To: design team
Subject: kick-off, quadcopter inspection drone

We are to supply a battery quadcopter to a large maker of inspection equipment, who sells it under its own name to crews who look over roofs, masts and power lines. They need a craft that one person lifts out of a van and flies at once, watching live pictures from one fixed camera that looks forward. The customer takes 20,000 a year and reopens the price every year. This is a middle-priced product, so assembly time and the number of tools count as much as material. I leave processes and suppliers to you.

What it must do:
- Hover for 27 minutes on one charge.
- Give at least twice its own weight in thrust, for gusts.
- Weigh no more than 2.7 kg at take-off.
- Lie in the customer's case ready to fly, with its propellers in any position. The case is 750 x 650 x 250 mm inside.
- Keep 80 mm between body and ground, for grass and rubble.
- Take a 10 g landing shared by all four corners, and a 50 N knock from the front at ground level on one corner.
- Work outdoors up to 40 °C, in drizzle and on wet grass. No ingress rating is asked for.

Handling and safety:
- The battery is changed by hand, without tools.
- One pull cuts all power. The motors must also have a stop that does not depend on software.
- Crews will break things. A damaged motor or limb must be replaceable with hand tools, without cutting or soldering a lead.

The customer fixes two modules: a camera on a 33 mm square board with holes 28 mm apart, and a 55 x 40 mm computer with holes on 48 x 33 mm, which takes 6 W at 5 V.

**Design reasoning**

**1. What the brief means in newtons and watts**

I budget 2,150 g, or 21.1 N.
- A 10 g landing puts 2.15 × 9.81 × 10 / 4 = 53 N on each corner. I use 55 N.
- Full thrust is taken as 22 N a rotor.
- The 50 N knock acts about 137 mm below an arm's middle, so it makes 6.9 N·m.

**2. Rotors that fit the case without folding**

Folding arms would put hinges where the landing moment is largest. The case takes the craft open, so the arms are fixed.

The propellers are 279 mm across, on motors 240 mm from the centre. The case would take 305 mm propellers on longer arms. The smaller ones were chosen because they just reach the hover time at the budgeted mass.

The arms stand 38° off the cross axis. This leaves 16 mm between front and rear discs, and about 16 mm between the front discs and the nose. At 45° the nose gap would shrink to about 6 mm.

**3. Energy and drive**

The discs total 0.245 m², so ideal hover power is about 125 W. I budget 390 W for the whole craft. Twelve 21700 cells, six in series and two in parallel, hold 21.6 V × 9 Ah = 194 Wh. Using 90% of that gives 0.45 h.

Each propeller sits directly on a 3115 outrunner of 640 rpm/V, rated 0.25 N·m with a peak of 0.4. Hover needs about 0.1 N·m (estimate, to be tested). Peak torque draws 0.4 / 0.0149 = 27 A, or about 29 A with the motor's no-load current, and each controller channel is good for 60 A. The controller holds all four motors to 90 A, the pack's limit. Two 5 x 11 x 5 ball bearings carry the shaft, and a clip takes the lift. Neighbouring propellers turn opposite ways to balance yaw.

**4. The pack goes on top**

Under the belly, a 66.5 mm deep pack would leave 130 − 15 − 66.5 = 48.5 mm of ground clearance and cover the best place for cooling. On top it lies between two stops on a hatch, under two hook-and-loop straps. The straps run over upright walls of the deck, so they lean inward by about 26° and steady the pack sideways.

**5. Closed arms, because a knocked foot twists them**

Of the 6.9 N·m, 5.4 twists the arm. An open moulded channel with 2 mm walls would see about 80 MPa. Welding a cover underneath makes a box of about 310 mm² enclosed area, and the 1 mm weld then sees 5,400 / (2 × 310) = 9 MPa. The slot for the motor's leads opens this box for about 10 mm beside the motor pad, and that is the place to watch in test.

Cut carbon plate would be stiffer, but it would screen the antennas in the legs and need more pieces. Glass-filled nylon, PA6-GF30, suits 80,000 arms a year. Each arm has leg bosses for all four headings, so one mould serves every corner.

**6. Arm roots**

On landing, the arm's tenon levers between deck and hull. It presses down with 55 × 153.5 / 26.5 = 320 N at its inner end and up with 375 N at its outer end. About 5 mm outside the screw heads, that would bend the deck's bare 2 mm wing at 80 MPa. A 3 mm plate on top takes about three quarters of the moment at 31 MPa, and a lower plate backs the hull's floor.

Two 4 mm sleeve nuts per root locate the whole stack. They end 0.4 mm below the upper plate's face, so the screws always clamp plastic.

**7. Legs that also carry antennas**

The legs are hollow ovals, long in the direction of flight. The knock bends them at about 7 MPa, and pulls each of two screws with 50 × 130 / 17 / 2 = 190 N. Two video antennas, the control antenna and the compass stand in them, away from the pack's current. TPU feet snap in and let water out.

**8. Heat out, water out**

The speed controller and computer press through thermal pads on a finned sink of about 218 cm² under the belly. On the ground, 6 W / (0.0218 m² × 10 W/m²K) gives 28 K of rise. On a day of 40 °C that makes 68 °C, which can burn a hand that lifts the craft by its belly. A slotted guard therefore stands 2 mm below the fins, with a bar under each fin and the slots between them for the air. The sink's four screws hold it too. The video radio has its own sink under the chin and idles until the craft is armed.

The hatch has a foam gasket. The deck's six side slots are open. What drips through them lands outside a dam in the hull and drains away.

**9. Wiring and stopping**

- The pack's leads pass through the tail's arch to a 110 A plug in the rear wall, below the blades. Pulling it cuts every supply.
- A latching button holds open a gate for the four throttle signals. Releasing it takes these signals away whatever the flight controller's processor does, but the speed controller's firmware then has to stop the motors.
- The pilot closes the same gate from a distance, by a servo output of the control receiver that runs past the processor. A timer and a flip-flop on the flight controller's board close it on a long pulse only, and it stays closed until the button is released and latched again. The receiver is set to send no pulses when the signal is lost, which leaves the gate open.
- Three leads per motor run inside the arm to 3.5 mm bullet plugs, held by a comb in the hull. The plugs pass the arm's slot one at a time.
- Fuses protect the thin supply leads.

**Making**

- Hull, deck, hatch, arms, covers, legs, root plates, belly sink's guard and propellers: injection moulded PA6-GF30. Structural walls are mostly 2 mm, with draft and rounded inside corners. Slides form the holes in the hull's rear wall and the deck's strap slots.
- Nose and tail, each a cowl and a bulkhead: moulded ASA, which stands sunlight and carries little load.
- Feet: moulded TPU.
- Gaskets and battery pads: die cut from foam and EPDM.
- Heat sinks: extruded 6063, sawn and drilled.
- Flight controller and regulator board: four-layer FR4, varnished.
- Bought: motors, speed controller, computer, camera, radio, receivers, antennas, compass, button, capacitor, fuse, thermal pads, pack, straps, plugs and fasteners.

**Assembly**

1. Fit inserts and button in the hull, then the speed controller with its soldered loom, the computer with the regulator board on it, the radio and the belly sink with its guard.
2. Weld the arm covers. Draw in the motor leads, screw on the motors, then add the legs with their antennas and compass.
3. Press the sleeve nuts into the lower plates. Stack hull and arms on them and join the motor plugs.
4. Add flight controller, deck and upper plates, and drive the root and post screws.
5. Add nose, radio sink and tail. Close the hatch and strap in the pack.
6. Fit the balanced propellers. The battery plug goes in last.

For service, the hatch opens on the boards. Changing a motor or arm means lifting the deck, with two leads unplugged under the hatch, the radio sink off and eight root screws, eight post screws and two nose screws out. A motor's screws lie above its leg, so for a motor the leg comes off too. I accept that in exchange for plugs sheltered inside the hull.

**Check against the brief**

The changes called for below under hover and independent stop aren't yet in the model that follows, and they hold up its release.

- Hover 27 min: missed on the present mass estimate. It is only just reached at 2,150 g, with 90% of the pack used, but the pieces as drawn add up to about 2,410 g, which takes 390 × (2,410 / 2,150)^1.5 = 463 W and gives about 23 min. Thinner mouldings and 305 mm propellers are the ways back, and both must be taken: at equal rotor efficiency the larger propellers allow 2,150 × (305 / 279)^(2/3) = 2,280 g, longer arms included. The arm roots, which then carry more, have to be worked out again, and the hover has to be timed, since that mass leaves nothing in hand.
- Thrust twice the weight: to be tested; about 65 N is expected, 2.8 times the heavier estimate.
- Mass 2.7 kg: met at either figure. Six more cells, about 435 g, would break it at the heavier one.
- Case: met, 657 x 575 x 217 mm in 750 x 650 x 250 mm. With 305 mm propellers and the same 16 mm between front and rear discs, the motors stand 261 mm from the centre and the craft takes 716 x 626 mm, which still fits.
- Ground clearance 80 mm: met, 98 mm under the belly sink's guard.
- Landing and knock: to be tested. At 2,410 g the landing load is 59 N a corner.
- 40 °C: to be tested; the belly sink should reach about 68 °C on the ground, and more if its guard holds back the air, so the guard must be on when the cooling is tested.
- Drizzle and wet grass: to be tested. The motors are open and the deck has slots.
- Battery change by hand: met, two straps and one plug.
- Power cut and independent stop: the plug meets the first. The second is missed as drawn, since the button stops the motors only through the speed controller's firmware. Its gate must also switch off the bridge drivers in hardware, by an input to be agreed with the speed controller's supplier. With the motors running a hand reaches both plug and button through a gap of 657 − 2 × 279 = 99 mm between the rear propellers. The pilot therefore also stops the motors from a distance, by the control receiver's servo output. The gate must close only on that command and stay open when the signal is lost, however long, or the craft drops; this has to be tested with the transmitter off.
- Repair without soldering: met, though slow because the deck comes off.
- Customer's camera and computer: met, on their own hole patterns, with 5 V × 3 A = 15 W on hand for the computer's 6 W.
- Live forward picture: not shown. The front propellers come into view from about 34° to either side of straight ahead, and 305 mm ones from about 31°, so the lens's angle has to be had from the customer before the nose is released.
- Price, assembly time and tools: not costed or timed. The screws and nuts take seven drivers and spanners. Moulds and bought parts have to be priced, and a trial build timed, before release.

design.py (build123d, millimetres) builds the pieces and their assembly, and ends with product, the parts list, where each made piece names the folder of its shop programs. Its other words: bodies: what moves as one, the first standing still; joins: how the copies of a body hold; joints: a tree, each at 0 in the pose drawn; cables: drawn only; order: each copy with the way it comes from, and how far; show: about six seconds of the product at work; in_place: wound, tied or threaded where it sits; yearly: how many are made in a year; spec: the ratings, loads, sizes and flows of such a product; drives: what moves each axis; balances: it walks, flies, swims or balances. Part 1 of 3:

FILE: design.py
"""Camera quadcopter, 480 mm between opposite motors, with the battery strapped on top. The nose points to -y."""

import functools
from math import atan2, copysign, cos, degrees, hypot, radians, sin, tan

from build123d import *


# Layout. Heights of frame pieces count from the arms' underside, which stands STAND above the floor.
STAND = 130
ROTOR_RADIUS = 240  # centre of the craft to each motor
ARM_ANGLE = 38  # from the cross axis
QUARTERS = [(1, -1), (-1, -1), (-1, 1), (1, 1)]  # front left, front right, rear right, rear left
BLADE_ANGLES = [35, -46, 45, -48]
WALL = 2
THIN_WALL = 1.6
RIB = 1.2
DRAFT, PIN_DRAFT = 1, 0.6
PLAY = 0.2
CORNER, ROOT = WALL / 2, WALL / 4  # radii of the inside corners between walls, and at the roots of ribs and bosses

# Holes for M3 screws, and for thread-forming screws of 2.9 and 2.2
CLEAR, PILOT, BOSS, HEAD_ROOM = 3.4, 2.3, 6, 6.2
SMALL_CLEAR, SMALL_PILOT, SMALL_BOSS, SMALL_HEAD_ROOM = 2.5, 1.75, 4.6, 4.6
NUT_FLATS = 5.5  # M3
FLANGE_HEAD = 6.9  # ISO 7380-2 M3
SUNK_HEAD, COUNTERSINK = 3.8, 4.2  # ISO 7050 2.2, 90 degrees

# Arm. Stations count from the centre of the craft.
ARM_WIDTH, ARM_DEPTH = 30, 13.5
ARM_SEAM, ARM_PARTING = 3.5, 8.5
ARM_BEVEL = (2, 2.6)  # across and down, near the root
ARM_FACET = (3.7, 4.6)  # across and down, further out
FACET_START, FACET_FULL = 163, 178
COVER_BEVEL = 1.2
ARM_BLEND = [(-22, -0.1), (-14, 0.4), (-6, 2.3)]  # into the motor pad: x, and how far each side swells
TENON_START, TENON_END = 60, 86.5
ROOT_SCREW, ROOT_SPREAD = 78, 22
SLEEVE, SLEEVE_LENGTH, SLEEVE_HEAD = 4, 20, (9, 1.2)  # M3 sleeve nut, the root's dowel
SLEEVE_HOLE = SLEEVE + PLAY
CHANNEL = 14  # between the ribs that guide the leads
TONGUE, TONGUE_WELD, TONGUE_HEIGHT, TONGUE_BITE = 1, 1, 1.8, 0.2  # the cover's shear joint: thickness, depth of weld, height, interference
TONGUE_START, TONGUE_RING = 83, 33.2  # its first station, and its seat in the motor pad
LEAD_NOTCH = 9  # from the channel into the leg, passes a six-pin JST SH plug
BULLET, BULLET_PIN, BULLET_PITCH, BULLET_STATION = 4.6, 3.5, 4.65, 55  # the motors' plugs
BULLET_PLUG, BULLET_ENTRY, BULLET_SOCKET = 4.8, 7, 12  # lengths
BULLET_NECK, BULLET_COMB, BULLET_SADDLE = 3.2, 56.8, 52.5  # a comb takes the plugs by their necks; the sockets lie on a saddle
SLOT_START, SLOT_WIDTH = 211, 11
PAD_FOOT, PAD_WAIST, PAD_HEIGHT, PAD_BORE = 34.4, 37.2, 14.2, 31
MOTOR_SEAT, PAD_FLOOR = 10.5, 2.5
CLIP_RELIEF = 10

# Leg and foot: rows of (height under the arm, half width, half length)
LEG_ROWS = [(0, 17.1, 17.2), (-7, 16, 16.8), (-15, 13.4, 16.1), (-24, 10.3, 15.3), (-35, 8.1, 14.7), (-50, 7.1, 14.4), (-127, 5.9, 13.2)]
LEG_WALL = 1.8
LEG_SCREW, LEG_POCKET = 12, 7.1  # the screw circle's radius, and the pockets that open in the flare
LEG_LIP, LEG_MOUTH = -6, 5.8  # where each pocket's outer wall ends, still 0.8 thick, and how wide it opens there
LEG_FLANGE, SPIGOT = 1.5, 1.5  # heights
LEG_FLAT, LEG_FLAT_TOP, LEG_FLAT_DRAFT = 4.9, -52, 0.9  # seats inside the leg for an antenna or the compass
FOOT_HEIGHT, FOOT_SOLE, FOOT_WALL, FOOT_GRIP = 24.5, 3, 1.6, 0.2
DRAIN, DRAINS = 2.5, [(0, -7), (0, 7)]
STUD, STUD_BARB, STUD_BORE = 5, 6, 2.6  # holds the foot in the leg

# Root plates
PLATE, PLATE_WIDTH, PLATE_END = 3, 31, 145.5
POST_STATION, POST_SPREAD, POST, POST_HEIGHT = 128.5, 39, 6.4, 6
POST_DRAW = 0.2  # the posts are this much lower than the arm, so that the plates spring on it
SLEEVE_SEAT = 0.9  # under the lower plate; the sleeve ends short of the screw's head, so that the screw always clamps the root
HEEL_LOBE = 4.5
UPPER_HEEL = [(57, 67), (50.5, 67), (50.5, 48), (64, 48), (64, 35), (71.5, 35)]  # x, y of the corners that lie on the deck
LOWER_HEEL = [(57, 74), (43, 74), (43, 46), (58, 25), (76, 25)]  # inner corners

# Deck
SPINE = 46  # half width
NOSE_TIP, NOSE_SHOULDER, NOSE_BACK = -120, -107, -79
NOSE_FACE = 34  # half width at the foot
WING_FRONT, WING_CORNER, COVE = 69, 54, 4.2
DECK_REAR, RAIL_END, RAIL_INSIDE = 61, 96, 36.5
DECK_LOW, DECK_TOP, RIM_TOP, RIM = 11.5, 17, 18, 2.5
WING_HOLES = [(74, -12.5), (72, 0), (74, 12.5)]
STRAP_WALL, STRAP_WALL_TOP = 62.5, 30.5
STRAP_WALL_FOOT, STRAP_WALL_CREST = 45.5, 35  # half lengths
DECK_SLOT, DECK_SLOT_WIDTH = 40, 4.5
DECK_SLOTS = [(-57, 20), (0, 17), (48, 16)]  # middle, length
NOSE_WINDOW, NOSE_COLLAR = (0, -89, 20, 4), 1.5  # middle and size, for the camera's flat cable; height of the collar round it
TAIL_HOLE = (40.1, 90.2, 3, 6.5)  # middle and size, for the satellite receiver's lead
HATCH_HALF, HATCH_FRONT, HATCH_REAR, HATCH_CORNER, LEDGE = 35, -73, 54, 5, 4  # under the pack
HATCH_SCREWS = [(x, y) for x in (-29, 29) for y in (-67, -14, 48)]
HATCH_RELIEF = (10, 0.8)  # in the hatchway's rear edge, for the stub of the hatch's gate
HATCH_RIB_HALF, HATCH_RIBS = 25, (-47.5, -14, 8, 35)
SEAL, SEAL_FITTED, SEAL_WIDTH = 1.5, 1, 3  # the hatch's gasket
SEAL_INSET = ROOT - PLAY  # keeps it off the radius behind the ledge
LEDGE_TOP = DECK_TOP - WALL - SEAL_FITTED
STOP_HALF, STOP_HEIGHT, STOP_PLAY, STOP_GUSSETS = 22, 9, 0.3, (-19, 0, 19)  # the pack's end stops
DECK_RIBS = [(-68, WALL), (-44, THIN_WALL), (-22, RIB), (22, RIB), (37, THIN_WALL)]  # place and thickness
DECK_BOSS_END = 9.5
NOSE_SCREWS, NOSE_FOOT = [(-23, -86), (23, -86)], 11
LUG_FACE, LUG_THICK, LUG, LUG_AT = 41.2, 4.2, 10, (81.5, 22.5)
TAIL_INSERT, STACK_INSERT = 5.6, 4  # holes for M4 and M3 heat-set inserts

# Hull
HULL_SIDE, HULL_DRAFT = 61, 3
CHIN_INSET, CHIN_BEVEL = 0.7, 4
SUMP_WIDTH, SUMP_FRONT, SUMP_DEPTH, SUMP_CORNER = 75, -73.5, 15, 5.5
SUMP_FLOOR = WALL - SUMP_DEPTH
CROSS_WALL, CROSS_WALL_TOP = [(35, SUMP_FRONT), (SPINE - 1, -WING_FRONT)], 8.5  # its front face bends back to the sockets
DAM, DAM_TOP = 37, 4.5  # its outer face and its top; it keeps what drips through the deck's slots out of the sump
SHELF_DRAINS, SUMP_DRAINS = [(41, y) for y in (-56, 0, 56)], [(14, 50)]  # on each side
REAR_WALL = (WALL + tan(radians(HULL_DRAFT))) * cos(radians(HULL_DRAFT))

# Nose hood: rows of (y at the foot, half width at the foot, height, corner radius)
NOSE_ROWS = [(NOSE_BACK, 45.5, 85, 12), (NOSE_SHOULDER, 44.6, 83.5, 11), (NOSE_TIP, NOSE_FACE, 76.5, 4)]
NOSE_LEAN, SIDE_LEAN = 4.6, 9.5
HOOD_WALL = 1.8
LENS_OPENING, LENS_HEIGHT = 28, 44.5
COLLAR_END = -113
GUSSET_TOP = 52
HOOD_SCREWS, HOOD_SCREW_SEAT, HOOD_BOSS_END = [(-30.3, 22.5), (30.3, 22.5)], -117.7, -115.7

# Tail cowl: rows of (y, how far the skin has drawn in)
TAIL_ROWS = [(74, 0), (84, 0.8), (96, 3.2), (108, 7.2)]
TAIL_FRONT, TAIL_END = TAIL_ROWS[0][0], TAIL_ROWS[-1][0]
TAIL_HALF, TAIL_TOP, TAIL_CORNER, TAIL_LEAN = SPINE - 0.2, 84, 13, 11
FIN, SIDE_FIN_HEIGHT, SIDE_FIN_REACH = 1.4, 41, 41
ARCH_HALF, ARCH_TOP, ARCH_CORNER = 32.5, 67, 5
SHELF_WIDTH, SHELF_DRAFT = 40, 0.6
TAIL_SCREWS = [(-15, 71), (15, 71)]
ARCH_FLANGE = (1.4, 5)  # thickness and depth
KNOB_SEAT, KNOB_HOLE = 45.2, 4.5
TAIL_LEAD, TAIL_HOOKS = 2.2, [(36.8, 38), (33.7, 54)]  # the satellite receiver's lead; x and z of the hooks that hold it

# Propeller 11 x 7: rows of (radius, y and z of the leading edge, y and z of the trailing edge, thickness)
BLADE_ROWS = [(5, 7, 4.5, -6.5, 4.5, 4.4), (12, 7.4, 5.9, -6.2, 3.6, 4.4), (20, 8.4, 8.8, -5.4, 1.9, 4.2), (29, 11, 11.5, -5.2, 0.6, 3.8),
              (42, 13, 12.2, -6.6, 0.6, 3.2), (56, 13.4, 11.6, -8, 1.5, 2.7), (70, 12.8, 10.8, -8.3, 2.7, 2.4), (84, 11.6, 10, -7.5, 3.8, 2.1),
              (98, 10, 9.2, -6, 4.7, 1.8), (112, 8.2, 8.5, -4.3, 5.4, 1.5), (125, 6.5, 7.9, -3, 5.8, 1.3), (134, 4.8, 7.4, -2.4, 6, 1.2),
              (139.5, 0.4, 6.7, -2.2, 6.1, 1)]
BLADE_EDGE = 0.7  # land at the trailing edge
BLADE_CAMBER = 0.035
HUB, HUB_HEIGHT, HUB_BORE = 19.6, 8.5, 5.1
HUB_POCKET = (10.4, 15.4, 6)  # inner and outer diameter, depth

# Motor 3115: four M3 on a 19 mm cross, M5 propeller shaft
BELL, BELL_LOW, BELL_TOP, PROP_SEAT, SHAFT_TOP = 37.3, 4.5, 28.5, 31, 47.5
MOTOR_BASE, MOTOR_FOOT, MOTOR_CROSS, MOTOR_TUBE = 32, 4, 19, 13
STATOR, STACK_LOW, STACK, SLOTS, POLES = 31, 8, 15, 12, 14
AIR_GAP, MAGNET = 0.25, 1.7
SHAFT, SPOKES = 5, 5
BELL_SEAM = 3.2  # under the top, between the spoked cap and the steel ring
DRIVE_PIN, DRIVE_PIN_HEIGHT, DRIVE_PINS = 2, 3, [(6, 0), (-6, 0)]  # in the propeller's seat
SHAFT_COLLAR = (7, 1.2)  # diameter and height
BEARING, BEARING_WIDTH, BEARING_SPLIT, BEARING_AT = 11, 5, 8, (1.5, 19)  # 685

# Battery, pads and straps
PACK_WIDTH, PACK_FRONT, PACK_REAR, PACK_TOP, PACK_EDGE = 78, -62, 35, 85, 5
LIP_END, LIP_DEPTH, WRAP = 61.5, 13, 0.4
PACK_LEAD, LEAD_HEIGHT = 5.5, 33  # 10 AWG, out of the rear face
CELL, CELL_LENGTH, CELL_PITCH = 21.2, 70.2, 22.2  # 21700
PAD, PAD_SIZE, PAD_CORNER, PAD_PLACES = 1.5, (68, 22), 3, (-47.5, 0)
PACK_LOW = DECK_TOP + PAD
STRAP, STRAP_WIDTH, STRAP_AT, TONGUE_END = 1.2, 20, 23.5, 8
STRAP_SLOT, STRAP_SLOT_LOW = (STRAP_WIDTH + 1, 3), DECK_TOP + STRAP + 0.1 - 3

# Electronics, all
BOARD = 1.6
BOARD_BOSS = 3.5
BOARD_SEAT, RADIO_SEAT = SUMP_FLOOR + BOARD_BOSS, WALL + BOARD_BOSS
STACK_HOLES, STACK_SPACER, STACK_STUD, GROMMET_LIP = 30.5, 8, 6, 1.5
CONTROLLER_SIZE, CONTROLLER_MIDDLE, CONTROLLER_HOLE = (52, 56), (0, 5), 4
CONTROLLER_LOW = BOARD_SEAT + BOARD + STACK_SPACER + GROMMET_LIP
CONTROLLER_PLUGS = {"speed controller": (0, -19.7, -90), "computer": (-22.7, 0, 180), "compass": (22.7, 0, 0), "receiver": (-14, 29.7, 90),
                    "supply": (-4, 29.7, 90), "satellite": (6, 29.7, 90), "button": (15.5, 29.7, 90)}  # x, y and the way each socket faces
ESC_SIZE = (46, 44)
COMPUTER_SIZE, COMPUTER_HOLES, COMPUTER_AT = (55, 40), (48, 33), (0, -48)
REGULATOR_SPACER = 5  # the regulator board stands on the computer, turned half round
REGULATOR_LOW = BOARD_SEAT + BOARD + REGULATOR_SPACER
REGULATOR_PLUGS = {"battery": (0, -14.5), "controller": (15, 12.5), "computer": (-14, 14), "radio": (0, 12.5)}
RADIO_SIZE, RADIO_HOLES, RADIO_AT = (31, 31), (25.5, 25.5), (0, -97.5)
SINK_BASE, SINK_FIN, SINK_PITCH, SINK_FINS = 2, 1.2, 5.5, 9  # both sinks lie against the hull's underside
SINK_SIZE, SINK_AT, SINK_HOLES, SINK_DEPTH = (56, 87), (0, -24.5), [(x, y) for x in (-25.5, 25.5) for y in (-30, 30)], 11
GUARD_ROOM, GUARD_FOOT = (1, 2), 3  # air beside and under the belly sink; thickness under the screws' heads
RADIO_SINK_SIZE, RADIO_SINK_AT, RADIO_SINK_HOLES, RADIO_SINK_DEPTH, RADIO_SINK_MITRE = (56, 32), (0, -96), [(-25.5, 0), (25.5, 0)], 16, 45
THERMAL_PAD, ESC_PAD, PAD_SQUEEZE = (25, 16, 3), (36, 20, 5), 0.5
CAMERA_BOARD, CAMERA_HOLES, CAMERA_SEAT = 33, 28, -90
GASKET, GASKET_FITTED, GASKET_SIZE = 3, 2, (27.4, 34)
PANEL_HEIGHT = -2  # of the battery socket and the button in the hull's rear wall, well under the propellers
SOCKET_X, SOCKET_BODY, SOCKET_FLANGE, SOCKET_HOLES, POLE, POLE_PITCH = -7, (26.5, 12.5), (42, 15, 3), 35, 8, 14  # QS8 panel socket
SOCKET_MOUTH, SOCKET_CUPS, PLUG_GRIP = 9, 13, 24
BUTTON_X, BUTTON, BUTTON_DEPTH = 23.5, 12, 23
CAPACITOR_AT, CAPACITOR = (22, 29.5, -7), (10, 20)
FUSE_AT, FUSE = (-2, -25), (9, 3.5, 3)
RECEIVER_AT = (-26, 45)
IN_LEG = -92  # the lower end of each antenna and of the compass

UP = (Align.CENTER, Align.CENTER, Align.MIN)
DOWN = (Align.CENTER, Align.CENTER, Align.MAX)


def slope(angle):
    return tan(radians(angle))


def on_arm(station, across):
    """x, y of a point on the rear left arm."""
    a = radians(ARM_ANGLE)
    return station * cos(a) - across * sin(a), station * sin(a) + across * cos(a)


def from_root(x, y):
    """A point of the rear left quarter, along and across the arm from its root screws."""
    a = radians(ARM_ANGLE)
    return x * cos(a) + y * sin(a) - ROOT_SCREW, y * cos(a) - x * sin(a)


def both_sides(half):
    """A closed outline from its half at +x."""
    return [*half, *[(-x, y) for x, y in reversed(half)]]


def four(points):
    return [(sx * x, sy * y) for sx, sy in QUARTERS for x, y in points]


def pattern(at, size):
    return [(at[0] + x, at[1] + y) for x, y in four([(size[0] / 2, size[1] / 2)])]


def across_y(y):
    """A plane across the craft: its x and y are the craft's x and z, and it faces the nose."""
    return Plane.XZ.offset(-y)


def across_arms(station, start, end, root, tip):
    """A rib before each tenon, from start to end across its arm."""
    corners = [on_arm(*corner) for corner in oblong(station - THIN_WALL / 2, station + THIN_WALL / 2, start, end)]
    return [drafted([(sx * x, sy * y) for x, y in corners], root, tip) for sx, sy in QUARTERS]


def on_rear_wall(x):
    """A place on the hull's rear wall, with z pointing out of it."""
    return Pos(x, DECK_REAR - (DECK_LOW - PANEL_HEIGHT) * slope(HULL_DRAFT), PANEL_HEIGHT) * Rot(-90 - HULL_DRAFT, 0, 0)


def peg(d, root, tip, draft=DRAFT, mode=Mode.ADD):
    """A boss or cored pocket at each current location: d across at height root, narrowing toward tip."""
    radii = d / 2, d / 2 - abs(tip - root) * slope(draft)
    with Locations((0, 0, (root + tip) / 2)):
        Cone(*(radii if tip > root else radii[::-1]), abs(tip - root), mode=mode)


def bore(d, start, end):
    """A straight hole at each current location."""
    with Locations((0, 0, (start + end) / 2)):
        Cylinder(d / 2, abs(end - start), mode=Mode.SUBTRACT)


def cored(d, mouth, floor):
    """A deep moulded hole at each current location, d across at half its depth."""
    peg(d + abs(floor - mouth) * slope(PIN_DRAFT), mouth, floor, PIN_DRAFT, Mode.SUBTRACT)


def outline(points, radius=0, inset=0):
    with BuildSketch() as sketch:
        turn = sum(a[0] * b[1] - a[1] * b[0] for a, b in zip(points, [*points[1:], points[0]]))
        Polygon(*(points if turn > 0 else points[::-1]), align=None)
        if inset:
            offset(amount=-inset, kind=Kind.INTERSECTION)
        if radius:
            fillet(sketch.vertices(), radius)
    return sketch.sketch


def drafted(points, root, tip, draft=DRAFT, radius=0, inset=0):
    """A prism with the given outline at height root, narrowing toward tip."""
    more = abs(tip - root) * slope(draft)
    ends = [Pos(0, 0, root) * outline(points, radius, inset), Pos(0, 0, tip) * outline(points, radius and radius - more, inset + more)]
    return Solid.make_loft([end.face().outer_wire() for end in ends], ruled=True)


def inside_corners(part):
    """The sharp edges at which two faces of a part meet in a hollow."""
    beside = {}
    for face in part.faces():
        for edge in face.edges():
            beside.setdefault(edge, []).append((face.normal_at(edge @ 0.5), edge % 0.5))
    return ShapeList(edge for edge, (one, *other) in beside.items() if other and one[0].cross(other[0][0]).dot(one[1]) < -0.2)


def lying_in(plane):
    return lambda edge: all(abs(plane.to_local_coords(edge @ u).Z) < 0.01 for u in (0, 0.5, 1))


def at_height(z):
    return lying_in(Plane.XY.offset(z))


def rooted(z, ribs, radius=ROOT):
    """Each rib blended into a patch of the floor that it stands on at height z."""
    blended = []
    for rib in ribs:
        box = rib.bounding_box()
        with BuildPart() as patch:
            add(rib)
            extrude(Pos(0, 0, z) * outline(oblong(box.min.X, box.max.X, box.min.Y, box.max.Y), inset=-radius - PLAY), WALL / 2, dir=(0, 0, -1))
            fillet(inside_corners(patch.part).filter_by(at_height(z)), radius)
        blended.append(patch.part)
    return blended


def oblong(x0, x1, y0, y1):
    return [(x0, y0), (x1, y0), (x1, y1), (x0, y1)]


def along_x(*stations):
    """A ruled body through (x, half section), mirrored about y = 0."""
    return Solid.make_loft([Wire.make_polygon([(x, y, z) for y, z in both_sides(half)]) for x, half in stations], ruled=True)


HEADINGS = [degrees(atan2(sy * sin(radians(ARM_ANGLE)), sx * cos(radians(ARM_ANGLE)))) for sx, sy in QUARTERS]
ROOT_HOLES = four([on_arm(ROOT_SCREW, side * ROOT_SPREAD / 2) for side in (1, -1)])
SOCKET_HALF = ARM_WIDTH / 2 + PLAY + WALL + 0.4
WING_TIP = on_arm(TENON_END - PLAY, -SOCKET_HALF)
WING_HEEL = on_arm(TENON_END - PLAY, SOCKET_HALF)
LEG_TURNS = (ARM_ANGLE, -ARM_ANGLE, 180 + ARM_ANGLE, 180 - ARM_ANGLE)  # one arm serves all four corners
LEG_BOSSES = [(LEG_SCREW * cos(radians(a)), LEG_SCREW * sin(radians(a))) for a in LEG_TURNS]
MOTOR_HOLES = [(MOTOR_CROSS / 2, 0), (0, MOTOR_CROSS / 2), (-MOTOR_CROSS / 2, 0), (0, -MOTOR_CROSS / 2)]
PLATE_ROOT_HOLES = [(0, side * ROOT_SPREAD / 2) for side in (1, -1)]
TENON_HOLES = [(ROOT_SCREW - ROTOR_RADIUS, y) for _, y in PLATE_ROOT_HOLES]
STACK_PLACES = pattern((0, 0), (STACK_HOLES, STACK_HOLES))
COMPUTER_PLACES, RADIO_PLACES = pattern(COMPUTER_AT, COMPUTER_HOLES), pattern(RADIO_AT, RADIO_HOLES)
SINK_PLACES = [(SINK_AT[0] + x, SINK_AT[1] + y) for x, y in SINK_HOLES]
RADIO_SINK_PLACES = [(RADIO_SINK_AT[0] + x, RADIO_SINK_AT[1] + y) for x, y in RADIO_SINK_HOLES]
SOCKET_SCREWS = [SOCKET_X - SOCKET_HOLES / 2, SOCKET_X + SOCKET_HOLES / 2]
PAD_SEAM = PAD_FOOT + (PAD_WAIST - PAD_FOOT) * ARM_SEAM / ARM_PARTING
TONGUE_ROOM = ARM_SEAM + TONGUE_HEIGHT + PLAY
BULLET_HEIGHT = DAM_TOP + BULLET / 2
PLATE_POSTS = [(POST_STATION - ROOT_SCREW, side * POST_SPREAD / 2) for side in (1, -1)]


# ---------------------------------------------------------------- arms, legs and root plates

def arm_section(low, top):
    half = ARM_WIDTH / 2
    return [(half - (ARM_PARTING - low) * slope(DRAFT), low), (half, ARM_PARTING), (half - (top - ARM_PARTING) * slope(DRAFT), top)]


def blend_section(swell):
    half = ARM_WIDTH / 2 + swell
    return [(half - 0.1 - 0.35 * max(swell, 0), ARM_SEAM + 0.1), (half, ARM_PARTING), (half - ARM_FACET[0], ARM_DEPTH - 0.1)]


@functools.cache
def arm_room():
    """The hollow of the arm, open downward.."""
    half, roof = ARM_WIDTH / 2 - WALL, ARM_DEPTH - WALL
    lean = half - 0.2
    start, step = TENON_START - ROTOR_RADIUS + WALL, TENON_END - ROTOR_RADIUS + WALL
    root = [(half, -1), (lean, roof - 1.4), (lean - 1, roof)]
    outer = [(half, -1), (lean, roof - 3.4), (lean - 2.5, roof)]
    with BuildPart() as room:
        add(along_x((step, root), (FACET_START - ROTOR_RADIUS - 6, root), (FACET_FULL - ROTOR_RADIUS - 6, outer), (-8, outer)))
        add(drafted(oblong(start, step + 1, -half, half), -1, DECK_LOW - WALL, draft=1.2))
        add(drafted(oblong(start - 5, start + 2, -CHANNEL / 2 - 0.4, CHANNEL / 2 + 0.4), -1, DECK_LOW - WALL, draft=2.2))
        with BuildSketch(Plane.XZ):
            Polygon((0, -2), (PAD_FOOT / 2, -2), (PAD_FOOT / 2, 0), (PAD_WAIST / 2, ARM_PARTING), (PAD_WAIST / 2 - 0.2, ARM_DEPTH), (0, ARM_DEPTH), align=None)
        revolve(axis=Axis.Z, mode=Mode.SUBTRACT)
        peg(PAD_BORE, 0, MOTOR_SEAT - PAD_FLOOR)
        Cylinder(TONGUE_RING / 2, TONGUE_ROOM, align=UP)
        with Locations((-PAD_FOOT / 2, 0)):
            Box(6, LEAD_NOTCH, TONGUE_ROOM, align=UP)
    return room.part


def make_arm():
    """Origin on the motor's axis, x outward."""
    half = ARM_WIDTH / 2
    start, step = TENON_START - ROTOR_RADIUS, TENON_END - ROTOR_RADIUS
    with BuildPart() as arm:
        add(along_x((step, arm_section(ARM_SEAM, ARM_DEPTH)), (0, arm_section(ARM_SEAM, ARM_DEPTH))))
        # The tenon lies between deck and hull
        add(drafted(oblong(start, step + 1, -half, half), ARM_PARTING, DECK_LOW))
        add(drafted(oblong(start, step + 1, -half, half), ARM_PARTING, ARM_SEAM))
        # Bevels along the top edges, which widen into facets
        for side in (1, -1):
            for (wide, deep), top_start, side_start in ((ARM_BEVEL, step - 3, step - 3), (ARM_FACET, FACET_FULL - ROTOR_RADIUS, FACET_START - ROTOR_RADIUS)):
                corners = [(side * (half - 1.1 * wide), ARM_DEPTH + 0.1 * deep), (side * (half + 0.1 * wide), ARM_DEPTH - 1.1 * deep), (side * (half + 1), ARM_DEPTH + 1)]
                first = Wire.make_polygon([(x, *corner) for x, corner in zip((top_start, side_start, side_start - 2), corners)])
                add(Solid.make_loft([first, Wire.make_polygon([(1, *corner) for corner in corners])], ruled=True), mode=Mode.SUBTRACT)
        add(Solid.make_loft([Wire.make_polygon([(x, y, z) for y, z in both_sides(blend_section(swell))]) for x, swell in ARM_BLEND]))
        # Motor pad, with the cup for the motor's base
        with BuildSketch(Plane.XZ):
            Polygon((0, ARM_SEAM), (PAD_SEAM / 2, ARM_SEAM), (PAD_WAIST / 2, ARM_PARTING), (PAD_WAIST / 2 - 0.28, PAD_HEIGHT), (0, PAD_HEIGHT), align=None)
        revolve(axis=Axis.Z)
        peg(MOTOR_BASE + 3 * PLAY, PAD_HEIGHT, MOTOR_SEAT, mode=Mode.SUBTRACT)
        add(arm_room(), mode=Mode.SUBTRACT)
        # Ribs of the lead channel, bosses for the root and leg screws
        for side in (1, -1):
            y0, y1 = side * CHANNEL / 2, side * (CHANNEL / 2 + RIB)
            rib = oblong(start + 1, -15.5, y0, y1)
            add(drafted(rib, ARM_DEPTH - 1, ARM_SEAM, PIN_DRAFT) - Solid.make_box(step - start + 1, 40, 5, Plane((start, -20, DECK_LOW - 1))))
        with Locations(*TENON_HOLES):
            peg(SLEEVE_HOLE + 3.2, DECK_LOW - 1, ARM_SEAM)
            bore(SLEEVE_HOLE, 0, ARM_DEPTH)
        for turn in LEG_TURNS:
            add(drafted(oblong(LEG_SCREW, PAD_BORE / 2 + 0.8, -RIB, RIB), MOTOR_SEAT - 1, TONGUE_ROOM).rotate(Axis.Z, turn))
        with Locations(*LEG_BOSSES):
            peg(BOSS - 0.2, MOTOR_SEAT - 1, SPIGOT)
            bore(PILOT, 0, MOTOR_SEAT - PAD_FLOOR + 0.5)
        with Locations(*MOTOR_HOLES):
            bore(CLEAR, 0, PAD_HEIGHT)
        bore(CLIP_RELIEF, 0, PAD_HEIGHT)
        # The leads, with their plugs on, come in by the slot beside the motor and leave by the tenon
        add(drafted(oblong(SLOT_START - ROTOR_RADIUS, -14, -SLOT_WIDTH / 2, SLOT_WIDTH / 2), PAD_HEIGHT + 0.5, MOTOR_SEAT), mode=Mode.SUBTRACT)
    return arm.part


def tongue_section(seat):
    """The cover's tongue against a wall at seat: it enters with play, and its foot is wider by what the weld shears and melts."""
    weld, top = ARM_SEAM + TONGUE_WELD, ARM_SEAM + TONGUE_HEIGHT
    return [(seat - TONGUE, ARM_SEAM - 1), (seat + TONGUE_BITE, ARM_SEAM - 1), (seat + TONGUE_BITE, ARM_SEAM), (seat + TONGUE_BITE - TONGUE_WELD * slope(DRAFT), weld),
            (seat - 0.1, weld + 0.3), (seat - 0.15, top), (seat - TONGUE, top)]


def make_arm_cover():
    """Welded under the arm and right round the motor pad, so that both are one closed box. Its inside is."""
    half, edge = ARM_WIDTH / 2 - 0.1, arm_section(ARM_SEAM, ARM_DEPTH)[0][0]
    start, seat = TENON_END + PLAY - ROTOR_RADIUS, half - WALL
    section = [(edge - COVER_BEVEL, 0), (edge - 0.05, COVER_BEVEL), (edge, ARM_SEAM)]
    with BuildPart() as hollow:
        with Locations((start / 2 + THIN_WALL, 0, THIN_WALL)):
            Box(-start - 2 * THIN_WALL, 2 * (seat - TONGUE), ARM_SEAM, align=UP)
        Cylinder(PAD_SEAM / 2, ARM_DEPTH, mode=Mode.SUBTRACT)
    with BuildPart() as cover:
        add(along_x((start, section), (0, section)))
        add(drafted(oblong(TENON_START - ROTOR_RADIUS + 0.1, start + 1, -half, half), ARM_SEAM, WALL))
        chamfer(cover.edges().filter_by(at_height(WALL)).filter_by(Axis.X), 0.3)  # clears the radius in the hull's socket
        Cone(PAD_FOOT / 2, PAD_SEAM / 2, ARM_SEAM, align=UP)
        add(hollow.part, mode=Mode.SUBTRACT)
        # Tongues inside the arm's walls and inside the pad, lands under the arm's ribs
        for side in (1, -1):
            tongue = Plane.YZ.offset(TONGUE_START - ROTOR_RADIUS) * outline([(side * y, z) for y, z in tongue_section(seat)])
            extrude(tongue, ROTOR_RADIUS - TONGUE_START - 14.3, dir=(1, 0, 0))
            add(drafted(oblong(start + 1, -15.5, side * CHANNEL / 2, side * (CHANNEL / 2 + RIB)), 0.8, ARM_SEAM))
        revolve(Plane.XZ * outline(tongue_section(TONGUE_RING / 2)), Axis.Z)
        bore(TONGUE_RING - 2 * TONGUE, SPIGOT, TONGUE_ROOM)
        bore(PAD_BORE, 0, SPIGOT)
        with Locations((-PAD_FOOT / 2, 0, THIN_WALL)):
            Box(6, LEAD_NOTCH, TONGUE_ROOM, align=UP, mode=Mode.SUBTRACT)
        with Locations(*TENON_HOLES):
            bore(SLEEVE_HOLE, 0, ARM_SEAM)
    return cover.part


def ovals(rows):
    """A smooth body through level ovals (z, half width, half length)."""
    return Solid.make_loft([Wire([Edge.make_ellipse(b, a, Plane((0, 0, z), x_dir=(0, 1, 0)))]) for z, a, b in rows])


def flared(rows):
    """A smooth flare that runs out in a straight shank."""
    return ovals(rows[:-1]).fuse(ovals(rows[-2:]))


@functools.cache
def leg_room(wall=LEG_WALL):
    """The leg's hollow, with a floor; at the top it lies inside the spigot."""
    mouth = PAD_BORE / 2 - PLAY - wall * 0.7
    rows = [(SPIGOT + 1, mouth + 0.05, mouth + 0.1)]
    for (z, a, b), (z_up, a_up, _) in zip(LEG_ROWS[1:], LEG_ROWS):
        rows.append((z, min(a - wall * hypot(1, (a_up - a) / (z_up - z)), mouth - 0.7), min(b - wall, mouth + z * 0.025)))
    z, a, b = rows.pop()
    return flared([*rows, (z + wall, a, b)])


def make_leg():
    """Origin in the face that bears on the arm; the oval lies along the way of flight."""
    with BuildPart() as bosses:
        with Locations((LEG_SCREW, 0), (-LEG_SCREW, 0)):
            peg(LEG_POCKET + 3, -30, SPIGOT, draft=0.8)
        add(ovals([(z, a - 0.9, b - 0.9) for z, a, b in [(SPIGOT + 1, 15.8, 15.9), (-1, 15.7, 15.9), (-7, 15.3, 15.8), *LEG_ROWS[2:6]]]), mode=Mode.INTERSECT)
    with BuildPart() as leg:
        add(flared(LEG_ROWS))
        Cone(PAD_BORE / 2 - PLAY, PAD_BORE / 2 - 1.5 * PLAY, SPIGOT, align=UP)
        add(leg_room(), mode=Mode.SUBTRACT)
        add(bosses.part)
        with Locations((LEG_SCREW, 0), (-LEG_SCREW, 0)):
            peg(LEG_POCKET + 0.3, -35, -LEG_FLANGE, draft=0.6, mode=Mode.SUBTRACT)
            bore(CLEAR, -LEG_FLANGE - 1, SPIGOT + 1)
        # Each pocket opens under an arch, so that its outer wall ends in a land and not in a feather edge
        half, low = LEG_MOUTH / 2, LEG_ROWS[3][0]
        with BuildSketch(Plane.YZ.offset(LEG_SCREW)) as mouth:
            Polygon(*both_sides([(half + (LEG_LIP - low) * slope(DRAFT), low), (half, LEG_LIP)]), align=None)
            fillet(mouth.vertices().group_by(Axis.Y)[-1], half - 0.5)
        opening = extrude(amount=LEG_POCKET, mode=Mode.SUBTRACT)
        mirror(opening, Plane.YZ, mode=Mode.SUBTRACT)
        # A flat on each long wall
        end = LEG_ROWS[-1][0]
        low = LEG_FLAT - (LEG_FLAT_TOP - end - 1) * slope(LEG_FLAT_DRAFT)
        for side in (1, -1):
            flat = [(LEG_FLAT, LEG_FLAT_TOP), (LEG_FLAT + 1, LEG_FLAT_TOP), (low + 1, end + 1), (low, end + 1)]
            extrude(Plane.XZ * outline([(side * x, z) for x, z in flat]), 5.5, both=True)
        # Holes in the floor for the foot's stud and for rain
        bore(STUD + PLAY, end, end + LEG_WALL)
        with Locations(*DRAINS):
            bore(DRAIN, end, end + LEG_WALL)
    return leg.part


@functools.cache
def foot_body(grown, low, top):
    """The end of the leg, grown all round, between two heights over the floor."""
    (z1, a1, b1), (z0, a0, b0) = LEG_ROWS[-2:]
    share = [(z - STAND - z0) / (z1 - z0) for z in (low, top)]
    return ovals([(z, a0 + (a1 - a0) * s + grown, b0 + (b1 - b0) * s + grown) for z, s in zip((low, top), share)])


def make_foot():
    with BuildPart() as foot:
        add(foot_body(FOOT_WALL, 0, FOOT_HEIGHT))
        fillet(foot.edges().group_by(Axis.Z)[0], 2)
        add(foot_body(-FOOT_GRIP, FOOT_SOLE, FOOT_HEIGHT + 1), mode=Mode.SUBTRACT)
        # A hollow stud whose barb snaps over the leg's floor
        barb = FOOT_SOLE + LEG_WALL + PLAY
        with BuildSketch(Plane.XZ):
            Polygon((0, 1), (STUD / 2, 1), (STUD / 2, barb - PLAY / 2), (STUD_BARB / 2, barb), (STUD_BARB / 2, barb + 0.6), (STUD / 2 - 0.2, barb + 2.2), (0, barb + 2.2), align=None)
        revolve(axis=Axis.Z)
        cored(STUD_BORE, 0, barb + 2.2)
        with Locations(*DRAINS):
            bore(DRAIN, 0, FOOT_SOLE + 1)
    return foot.part


def plate_outline(heel, kinks, lobes=()):
    """Origin between the root screws, x along the arm. lobes: the corners of the heel that run round the screws."""
    half, end = PLATE_WIDTH / 2, PLATE_END - ROOT_SCREW
    corners = [(end, -half), (end, half), (kinks[0] - ROOT_SCREW, half), *[from_root(*p) for p in heel], (kinks[1] - ROOT_SCREW, -half)]
    with BuildSketch() as sketch:
        add(outline(corners))
        for corner in corners:
            fillet(sketch.vertices().sort_by_distance(corner)[0], HEEL_LOBE if corner in [from_root(*heel[k]) for k in lobes] else 2.2)
        with Locations(*PLATE_POSTS):
            Circle(POST / 2 + 0.3)
        with Locations((POST_STATION - ROOT_SCREW, 0)):
            Rectangle(POST + 0.6, POST_SPREAD)
        fillet([v for v in sketch.vertices() if abs(abs(v.Y) - half) < 0.01 and abs(v.X - PLATE_POSTS[0][0]) < POST], 2.5)
    return sketch.sketch


def make_upper_plate():
    """For the front right and rear left arms."""
    with BuildPart() as plate:
        extrude(plate_outline(UPPER_HEEL, (90, 83.5), (1, 4, 5)), PLATE)
        chamfer(plate.edges().group_by(Axis.Z)[-1], 0.3)
        with Locations(*PLATE_POSTS):
            peg(POST, PLATE, PLATE + POST_HEIGHT)
            cored(PILOT, 0, PLATE + POST_HEIGHT)
        with Locations(*PLATE_ROOT_HOLES):
            bore(SLEEVE_HOLE, 0, PLATE)
    return plate.part


def make_lower_plate():
    """For the front right and rear left arms; origin in its upper face."""
    with BuildPart() as plate:
        extrude(plate_outline(LOWER_HEEL, (92, 84.5)), -PLATE)
        chamfer(plate.edges().group_by(Axis.Z)[0], 0.3)
        with Locations(*PLATE_POSTS):
            peg(POST + 0.4, 0, ARM_DEPTH - POST_DRAW, draft=0.8)
            cored(CLEAR - 0.1, ARM_DEPTH, -PLATE)
        # Seats for the sleeve nuts, whose knurled necks are pressed in
        with Locations(*PLATE_ROOT_HOLES):
            peg(SLEEVE_HEAD[0] + PLAY, -PLATE, -PLATE - SLEEVE_SEAT)
            bore(SLEEVE - 0.05, -2 * PLATE, 0)
    return plate.part


def mirrored(piece):
    with BuildPart() as other:
        mirror(piece, Plane.XZ)
    return other.part


def make_upper_plate_mirrored():
    return mirrored(make_upper_plate())


def make_lower_plate_mirrored():
    return mirrored(make_lower_plate())


# ---------------------------------------------------------------- propellers

def blade_point(row, u, middle=False):
    """A NACA four-digit section: u runs from -1 at the trailing edge along the face, round the nose at 0, and along the back to 1."""
    r, lead_y, lead_z, trail_y, trail_z, thick = row
    chord, rise, s = lead_y - trail_y, lead_z - trail_z, u * u
    camber = BLADE_CAMBER * chord * min((r - BLADE_ROWS[0][0]) / 24, 1)
    full = 2.969 * abs(u) - 1.26 * s - 3.516 * s**2 + 2.843 * s**3 - 1.036 * s**4
    half = ((thick - 0.35 * BLADE_EDGE) * full + BLADE_EDGE * s) * hypot(1, rise / chord) / 2
    return Vector(r, lead_y - s * chord, lead_z - s * rise + 4 * camber * s * (1 - s) + (0 if middle else copysign(half, u)))


def blade_section(row):
    steps = [k / 6 for k in range(-6, 7)]
    skin = Edge.make_spline([blade_point(row, u) for u in steps], parameters=steps)
    return Wire([skin, Edge.make_line(skin @ 1, skin @ 0)])


@functools.cache
def make_propeller_ccw():
    """Origin in the hub's seat; it turns anticlockwise, seen from above."""
    blade = Solid.make_loft([blade_section(row) for row in BLADE_ROWS])
    inner, outer, depth = HUB_POCKET
    with BuildPart() as pockets:
        peg(outer, 0, depth)
        peg(inner + 0.2, depth, 0, mode=Mode.SUBTRACT)
        for turn, half in ((0, 2.2), (65, 0.8), (115, 0.8)):
            add(drafted(oblong(-HUB, HUB, -half, half), depth + 1, -1).rotate(Axis.Z, turn), mode=Mode.SUBTRACT)
    with BuildPart() as propeller:
        with BuildSketch(Plane.XZ):
            Polygon((0, 0), (HUB / 2 - 0.2, 0), (HUB / 2, 3), (HUB / 2, 6), (HUB / 2 - 0.2, HUB_HEIGHT - 0.4), (HUB / 2 - 0.6, HUB_HEIGHT), (0, HUB_HEIGHT), align=None)
        revolve(axis=Axis.Z)
        with PolarLocations(0, 2):
            add(blade)
        add(pockets.part, mode=Mode.SUBTRACT)
        bore(HUB_BORE, 0, HUB_HEIGHT)  # M5 motor shaft
        # The bell's two pins carry the torque, so that the hub cannot slip and turn its nut off
        with Locations(*DRIVE_PINS):
            cored(DRIVE_PIN + PLAY, 0, DRIVE_PIN_HEIGHT + 1)
    return propeller.part


def make_propeller_cw():
    return mirrored(make_propeller_ccw())


# ---------------------------------------------------------------- deck and hull

NOSE_PLAN = [(NOSE_FACE, NOSE_TIP), (NOSE_ROWS[1][1], NOSE_SHOULDER), (SPINE, -WING_FRONT)]
SPINE_PLAN = both_sides([*NOSE_PLAN, (SPINE, TAIL_FRONT + 8), (SPINE - 3, RAIL_END), (RAIL_INSIDE, RAIL_END), (RAIL_INSIDE, DECK_REAR)])
WING_PLAN = [(SPINE - 1, WING_FRONT), (WING_CORNER, WING_FRONT), WING_HEEL, WING_TIP]
HATCH_PLAN = oblong(-HATCH_HALF, HATCH_HALF, HATCH_FRONT, HATCH_REAR)
SUMP_PLAN = oblong(-SUMP_WIDTH / 2, SUMP_WIDTH / 2, SUMP_FRONT, DECK_REAR)


@functools.cache
def deck_room():
    """The hollow under the spine and rails.."""
    with BuildPart() as room:
        add(drafted(SPINE_PLAN, DECK_LOW - 1, DECK_TOP - WALL, inset=WALL))
    return room.part

def make_deck():
    with BuildPart() as deck:
        add(drafted(SPINE_PLAN, DECK_LOW, RIM_TOP))
        # Wings over the arm roots
        wing = [*WING_PLAN, *[(x, -y) for x, y in reversed(WING_PLAN)]]
        for side in (1, -1):
            add(drafted([(side * x, y) for x, y in wing], DECK_LOW, ARM_DEPTH))
        fillet(inside_corners(deck.part).filter_by(at_height(ARM_DEPTH)), CORNER)
        # At the nose the chin rises to meet a narrower band
        add(drafted(oblong(-60, 60, NOSE_TIP - 5, -WING_FRONT - 0.1), DECK_LOW - 1, ARM_DEPTH, draft=3), mode=Mode.SUBTRACT)
        # Coves where the wings' front corners meet the spine
        for sx in (1, -1):
            cove = [(sx * (SPINE - 1), ARM_DEPTH - 0.5), (sx * (SPINE + COVE), ARM_DEPTH - 0.5), (sx * (SPINE + COVE), ARM_DEPTH + 0.2), (sx * (SPINE - 1), ARM_DEPTH + COVE - 0.5)]
            extrude(across_y(10.1 - WING_FRONT) * outline(cove), 10, both=True)
        add(deck_room(), mode=Mode.SUBTRACT)
        # A rim round the floor, broken where the straps pass
        add(drafted(both_sides([*NOSE_PLAN, (SPINE, DECK_REAR + 4)]), RIM_TOP + 0.01, DECK_TOP, inset=RIM), mode=Mode.SUBTRACT)
        fillet(inside_corners(deck.part).filter_by(at_height(DECK_TOP)), ROOT)
        with Locations((0, STRAP_AT, DECK_TOP), (0, -STRAP_AT, DECK_TOP)):
            Box(2 * SPINE + 2, STRAP_WIDTH + 1, 2, align=UP, mode=Mode.SUBTRACT)
        # Walls that the straps pass round; the blend at their roots is cut back where the upper plates lie
        for side in (1, -1):
            foot = oblong(side * STRAP_WALL - 1.2, side * STRAP_WALL + 1.2, -STRAP_WALL_FOOT, STRAP_WALL_FOOT)
            crest = oblong(side * STRAP_WALL - 0.9, side * STRAP_WALL + 0.9, -STRAP_WALL_CREST, STRAP_WALL_CREST)
            wall = loft([Pos(0, 0, ARM_DEPTH) * outline(foot), Pos(0, 0, STRAP_WALL_TOP) * outline(crest)], ruled=True, mode=Mode.PRIVATE)
            add(rooted(ARM_DEPTH, [wall], CORNER))
        (x0, y1), (_, y0), (x1, _) = UPPER_HEEL[3:]
        for sx, sy in QUARTERS:
            add(drafted(oblong(sx * (x0 - PLAY / 2), sx * x1, sy * y0, sy * y1), ARM_DEPTH + CORNER, ARM_DEPTH), mode=Mode.SUBTRACT)
        with Locations(*[(x, y, STRAP_SLOT_LOW) for x, y in four([(STRAP_WALL, STRAP_AT)])]):
            Box(4, *STRAP_SLOT, align=UP, mode=Mode.SUBTRACT)
        # Ribs between the skirts and the hatchway
        low = LEDGE_TOP - WALL
        for y, thick in DECK_RIBS:
            add(drafted(oblong(-SPINE + 1, SPINE - 1, y - thick / 2, y + thick / 2), DECK_TOP - 1, low))
        # The hatchway, with a ledge all round for the gasket and bosses that stop the hatch
        extrude(Pos(0, 0, DECK_TOP - 1) * outline(HATCH_PLAN, HATCH_CORNER + WALL, -WALL), DECK_TOP - 1 - low, dir=(0, 0, -1))
        roof, front_rib = at_height(DECK_TOP - WALL), DECK_RIBS[0][0]
        under = [edge for edge in inside_corners(deck.part) if abs((edge @ 0.5).X) < SPINE - WALL and low + PLAY < (edge @ 0.5).Z < DECK_TOP - WALL + PLAY]
        fillet([edge for edge in under if roof(edge) or (edge @ 0.5).Y > front_rib], CORNER)
        extrude(Pos(0, 0, LEDGE_TOP) * outline(HATCH_PLAN, HATCH_CORNER + PLAY, -PLAY), RIM_TOP - LEDGE_TOP, dir=(0, 0, 1), mode=Mode.SUBTRACT)
        fillet(inside_corners(deck.part).filter_by(at_height(LEDGE_TOP)), ROOT)
        extrude(Pos(0, 0, low) * outline(HATCH_PLAN, HATCH_CORNER - LEDGE, LEDGE), WALL, dir=(0, 0, 1), mode=Mode.SUBTRACT)
        add(drafted(pattern((0, HATCH_REAR + PLAY), (HATCH_RELIEF[0], 2 * HATCH_RELIEF[1])), RIM_TOP, LEDGE_TOP), mode=Mode.SUBTRACT)
        for x, y in HATCH_SCREWS:
            add(drafted(oblong(x, copysign(HATCH_HALF - 1, x), y - 2, y + 2), LEDGE_TOP, low))
        with Locations(*HATCH_SCREWS):
            peg(SMALL_BOSS + 0.3, LEDGE_TOP, DECK_BOSS_END)
            peg(SMALL_BOSS + 0.3, LEDGE_TOP, DECK_TOP - WALL)
            bore(SMALL_PILOT, 0, DECK_TOP)
        # Ribs that keep the motors' sockets down on their saddles
        add(across_arms(BULLET_SADDLE, -6, 6, DECK_TOP - 1.5, DAM_TOP + BULLET + PLAY / 2))
        # Lugs for the tail cowl, with holes for M4 inserts
        (y, z), r = LUG_AT, LUG / 2
        for side in (1, -1):
            with BuildSketch(Plane.YZ.offset(side * (LUG_FACE - LUG_THICK / 2))):
                with Locations((y, z)):
                    Circle(r)
                Polygon((y - r - 0.1, RIM_TOP - 0.5), (y + r + 0.1, RIM_TOP - 0.5), (y + r, z), (y - r, z), align=None)
                with Locations((y, z)):
                    Circle(TAIL_INSERT / 2, mode=Mode.SUBTRACT)
            extrude(amount=LUG_THICK / 2, both=True)
        # A collar keeps water on the deck out of the camera cable's window
        x, y, wide, long = NOSE_WINDOW
        add(drafted(pattern((x, y), (wide + 2 * RIB, long + 2 * RIB)), DECK_TOP - 0.5, DECK_TOP + NOSE_COLLAR, radius=1.2 + RIB))
        with Locations(*ROOT_HOLES):
            bore(SLEEVE_HOLE, 0, RIM_TOP)
        with Locations(*NOSE_SCREWS):
            bore(CLEAR, 0, RIM_TOP)
        with Locations(*[(side * x, y) for side in (1, -1) for x, y in WING_HOLES]):
            bore(CLEAR - 0.2, 0, RIM_TOP)
        with BuildSketch(Plane.XY.offset(low)):
            for y, length in DECK_SLOTS:
                with Locations((DECK_SLOT, y), (-DECK_SLOT, y)):
                    RectangleRounded(DECK_SLOT_WIDTH, length, 1.5)
            for window in (NOSE_WINDOW, TAIL_HOLE):
                with Locations(window[:2]):
                    RectangleRounded(*window[2:], 1.2)
        extrude(amount=DECK_TOP + NOSE_COLLAR - low, mode=Mode.SUBTRACT)
    return deck.part


def make_hatch():
    """Lies flush in the deck under the pack, which it holds between two stops, and opens on the boards.."""
    with BuildPart() as hatch:
        add(drafted(HATCH_PLAN, DECK_TOP, DECK_TOP - WALL, radius=HATCH_CORNER))
        for x in (-HATCH_RIB_HALF, HATCH_RIB_HALF):
            add(drafted(oblong(x - THIN_WALL / 2, x + THIN_WALL / 2, HATCH_FRONT + 9, HATCH_REAR - 9), DECK_TOP - 1, DECK_LOW + 1))
        for y in HATCH_RIBS:
            add(drafted(oblong(-HATCH_RIB_HALF, HATCH_RIB_HALF, y - THIN_WALL / 2, y + THIN_WALL / 2), DECK_TOP - 1, DECK_LOW + 1))
        fillet([edge for edge in inside_corners(hatch.part) if not at_height(DECK_TOP - WALL)(edge)], CORNER)
        fillet(inside_corners(hatch.part), ROOT)
        for end, way in ((PACK_FRONT, -1), (PACK_REAR, 1)):
            face = end + way * (STOP_PLAY - STOP_HEIGHT * slope(DRAFT))
            add(drafted(oblong(-STOP_HALF, STOP_HALF, face, face + way * WALL), DECK_TOP, DECK_TOP + STOP_HEIGHT))
            for x in STOP_GUSSETS:
                ends = ((DECK_TOP, 0.75, 8), (DECK_TOP + STOP_HEIGHT - 1, 0.6, 1.5))
                loft([Pos(0, 0, z) * outline(oblong(x - half, x + half, face + way, face + way * reach)) for z, half, reach in ends], ruled=True)
        fillet(inside_corners(hatch.part), THIN_WALL / 2)
        with Locations(*[(x, y, DECK_TOP) for x, y in HATCH_SCREWS]):
            CounterSinkHole(SMALL_CLEAR / 2, COUNTERSINK / 2, WALL, 90)
    return hatch.part


def make_hatch_gasket():
    """Closed-cell foam on the ledge, outside the screws.."""
    with BuildPart() as gasket:
        with BuildSketch():
            for inset, mode in ((SEAL_INSET, Mode.ADD), (SEAL_INSET + SEAL_WIDTH, Mode.SUBTRACT)):
                add(outline(HATCH_PLAN, HATCH_CORNER - inset, inset), mode=mode)
        extrude(amount=SEAL)
    return gasket.part


def hull_chin(wall=0):
    """The outside of the hull's nose, or with a wall the room inside it."""
    plan = both_sides([*NOSE_PLAN[:2], (SPINE, -WING_FRONT + 14)])
    levels = [(wall, CHIN_BEVEL + 0.4 * wall + 0.4), (CHIN_BEVEL + 0.4 * wall, wall + 0.4), (ARM_DEPTH + bool(wall), wall)]
    with BuildPart() as chin:
        loft([Pos(0, 0, z) * outline(plan, 5 - wall, CHIN_INSET + inset) for z, inset in levels], ruled=True)
    return chin.part


def hull_shelf(wall=0):
    """The outside of the hull's middle with its four sockets, or with a wall the room inside it, which reaches to the cross wall."""
    waist = (ROOT_SCREW - 20) * cos(radians(ARM_ANGLE)) + SOCKET_HALF * sin(radians(ARM_ANGLE))
    neck = on_arm(ROOT_SCREW - 20 + (HULL_SIDE - waist) / cos(radians(ARM_ANGLE)), -SOCKET_HALF)
    quarter = [neck, WING_TIP, WING_HEEL, (WING_CORNER, WING_FRONT)]
    half = [*(CROSS_WALL if wall else []), *[(x, -y) for x, y in reversed(quarter)], *quarter, (RAIL_INSIDE + 1, WING_FRONT), (RAIL_INSIDE, DECK_REAR)]
    return drafted(both_sides(half), DECK_LOW + bool(wall), wall, HULL_DRAFT, inset=wall)


def hull_sump(wall=0):
    """The outside of the belly, or with a wall the room inside it."""
    with BuildPart() as sump:
        add(drafted(SUMP_PLAN, DECK_LOW + bool(wall), wall - SUMP_DEPTH, HULL_DRAFT, radius=SUMP_CORNER - wall, inset=wall))
        fillet(sump.edges().group_by(Axis.Z)[0], CORNER + WALL - wall)
    return sump.part


@functools.cache
def hull_body():
    """The hull's outside. The belly is blended into the underside of the shelf, as far as the rear wall."""
    with BuildPart() as belly:
        add(hull_sump())
        extrude(outline(SUMP_PLAN, SUMP_CORNER + WALL, -WALL), WALL / 2)
        fillet(inside_corners(belly.part).filter_by(at_height(0)), CORNER)
        add(drafted(oblong(-SPINE, SPINE, DECK_REAR, RAIL_END), DECK_LOW, -WALL, -HULL_DRAFT), mode=Mode.SUBTRACT)
    with BuildPart() as body:
        add([hull_chin(), hull_shelf()])
        fillet([edge for edge in inside_corners(body.part) if not at_height(DECK_LOW)(edge)], CORNER)
        add(drafted(oblong(-60, 60, -WING_FRONT - 0.5, 0), ARM_DEPTH + 1, DECK_LOW, draft=3), mode=Mode.SUBTRACT)
        add(belly.part)
    return body.part


def rear_openings():
    """For the battery socket, its screws and the button, seen from ahead."""
    with BuildSketch() as openings:
        with Locations((SOCKET_X, PANEL_HEIGHT)):
            RectangleRounded(SOCKET_BODY[0] + 2 * PLAY, SOCKET_BODY[1] + 2 * PLAY, 1)
        with Locations(*[(x, PANEL_HEIGHT) for x in SOCKET_SCREWS]):
            Circle(CLEAR / 2)
        with Locations((BUTTON_X, PANEL_HEIGHT)):
            Circle(BUTTON / 2 + PLAY)
    return openings.sketch


def make_hull():
    # A cross wall over the belly's front ties the front arms together
    with BuildPart() as chin_room:
        add(hull_chin(WALL))
        add(drafted(both_sides([*CROSS_WALL, (SPINE, 0)]), 0, CROSS_WALL_TOP), mode=Mode.SUBTRACT)
    with BuildPart() as hull:
        add(hull_body())
        add([chin_room.part, hull_shelf(WALL)], mode=Mode.SUBTRACT)
        # A dam along each side of the sump; its middle rises to carry the straps' pressure from the hatch's ledge
        add(drafted(oblong(-DAM, DAM, SUMP_FRONT + WALL, DECK_REAR - 1.5), 1, DAM_TOP) & hull_shelf(WALL / 2))
        add(drafted(oblong(-DAM, DAM, -8, 8), 1, LEDGE_TOP - WALL))
        ledges = [at_height(z) for z in (DAM_TOP, CROSS_WALL_TOP, DECK_LOW)]
        fillet([edge for edge in inside_corners(hull.part) if not any(on(edge) for on in ledges)], CORNER)
        # Saddles for the motors' sockets, and combs that take the push and pull on their plugs
        half, tooth = 1.5 * BULLET_PITCH, (BULLET_PITCH - BULLET_NECK - PLAY / 2) / 2
        add(rooted(WALL, across_arms(BULLET_SADDLE, -half, half, 1, DAM_TOP)))
        add(rooted(WALL, across_arms(BULLET_COMB, -half - tooth - 0.2, half + tooth + 0.2, 1, BULLET_HEIGHT - BULLET_NECK / 2 - PLAY / 2)))
        for step in (-1.5, -0.5, 0.5, 1.5):
            add(across_arms(BULLET_COMB, step * BULLET_PITCH - tooth, step * BULLET_PITCH + tooth, 1, BULLET_HEIGHT + 1))
        add(hull_sump(WALL), mode=Mode.SUBTRACT)
        # Sockets for the arms' tenons
        with BuildPart(mode=Mode.PRIVATE) as socket:
            add(drafted(oblong(TENON_START + 1, TENON_END + 2, -ARM_WIDTH / 2 - PLAY, ARM_WIDTH / 2 + PLAY), DECK_LOW + 0.5, WALL))
            fillet(socket.edges().group_by(Axis.Z)[0].filter_by(Axis.X), ROOT)
        add([socket.part.rotate(Axis.Z, heading) for heading in HEADINGS], mode=Mode.SUBTRACT)
        # Pillars for the nose screws; bosses for the board stack, the computer, the video radio and both heat sinks
        small = ((COMPUTER_PLACES, SUMP_FLOOR, BOARD_BOSS), (RADIO_PLACES, WALL, BOARD_BOSS), (SINK_PLACES, SUMP_FLOOR, 2.8), (RADIO_SINK_PLACES, WALL, 2.8))
        with Locations(*NOSE_SCREWS):
            peg(HEAD_ROOM + 3.4, 1, DECK_TOP - WALL)
        with Locations(*STACK_PLACES):
            peg(7.6, SUMP_FLOOR - 1, BOARD_SEAT)
        for places, floor, high in small:
            with Locations(*places):
                peg(SMALL_BOSS + 0.3, floor - 1, floor + high)
        # Saddles for the capacitor
        x, y, z = CAPACITOR_AT
        with BuildPart(mode=Mode.PRIVATE) as saddles:
            for shift in (-5, 5):
                add(drafted(oblong(x + shift - 1, x + shift + 1, y - 5.5, y + 5.5), SUMP_FLOOR - 1, z - 2))
            with Locations(Plane.YZ.offset(x)), Locations((y, z)):
                Cylinder(CAPACITOR[0] / 2 + 0.05, CAPACITOR[1], mode=Mode.SUBTRACT)
        add(saddles.part)
        fillet([edge for edge in inside_corners(hull.part) if edge.is_closed or at_height(SUMP_FLOOR)(edge)], ROOT)
        with Locations(*ROOT_HOLES):
            bore(SLEEVE_HOLE, -1, WALL + 1)
        with Locations(*NOSE_SCREWS):
            peg(HEAD_ROOM + 0.2, 0, DECK_TOP - 2 * WALL, mode=Mode.SUBTRACT)
            bore(CLEAR, 0, DECK_TOP)
        # Holes for the stack's M3 inserts and for the small screws, which the heat sinks cover from below
        with Locations(*STACK_PLACES):
            bore(STACK_INSERT, -SUMP_DEPTH, BOARD_SEAT)
        for places, floor, high in small:
            with Locations(*places):
                bore(SMALL_PILOT, floor - WALL, floor + high)
        for places, floor in ((SHELF_DRAINS, WALL), (SUMP_DRAINS, SUMP_FLOOR)):
            with Locations(*both_sides(places)):
                bore(DRAIN, floor - WALL, floor)
        # Windows for the thermal pads, which the heat sinks shut
        for at, (wide, long, _), floor in ((COMPUTER_AT, THERMAL_PAD, -SUMP_DEPTH), ((0, 0), ESC_PAD, -SUMP_DEPTH), (RADIO_AT, THERMAL_PAD, 0)):
            with BuildSketch(Plane.XY.offset(floor)), Locations(at):
                RectangleRounded(wide + 2, long + 2, 1.5)
            extrude(amount=WALL, mode=Mode.SUBTRACT)
        extrude(across_y(DECK_REAR) * rear_openings(), 2 * WALL, mode=Mode.SUBTRACT)
    return hull.part


# ---------------------------------------------------------------- nose and tail

def arch(half, top, corner, inset=0, low=RIM_TOP, lean=SIDE_LEAN):
    """The section of both pods: leaning sides, round shoulders and a flat top."""
    half, top = half - inset / cos(radians(lean)), top - inset
    with BuildSketch() as section:
        Polygon(*both_sides([(half - (z - RIM_TOP) * slope(lean), z) for z in (low, top)]), align=None)
        fillet(section.vertices().group_by(Axis.Y)[-1], max(corner - inset, 1))
    return section.sketch


def leaning(y):
    """A plane like the nose's face, through y at the deck's rim."""
    return across_y(y) * Pos(0, RIM_TOP) * Rot(-NOSE_LEAN, 0, 0) * Pos(0, -RIM_TOP)
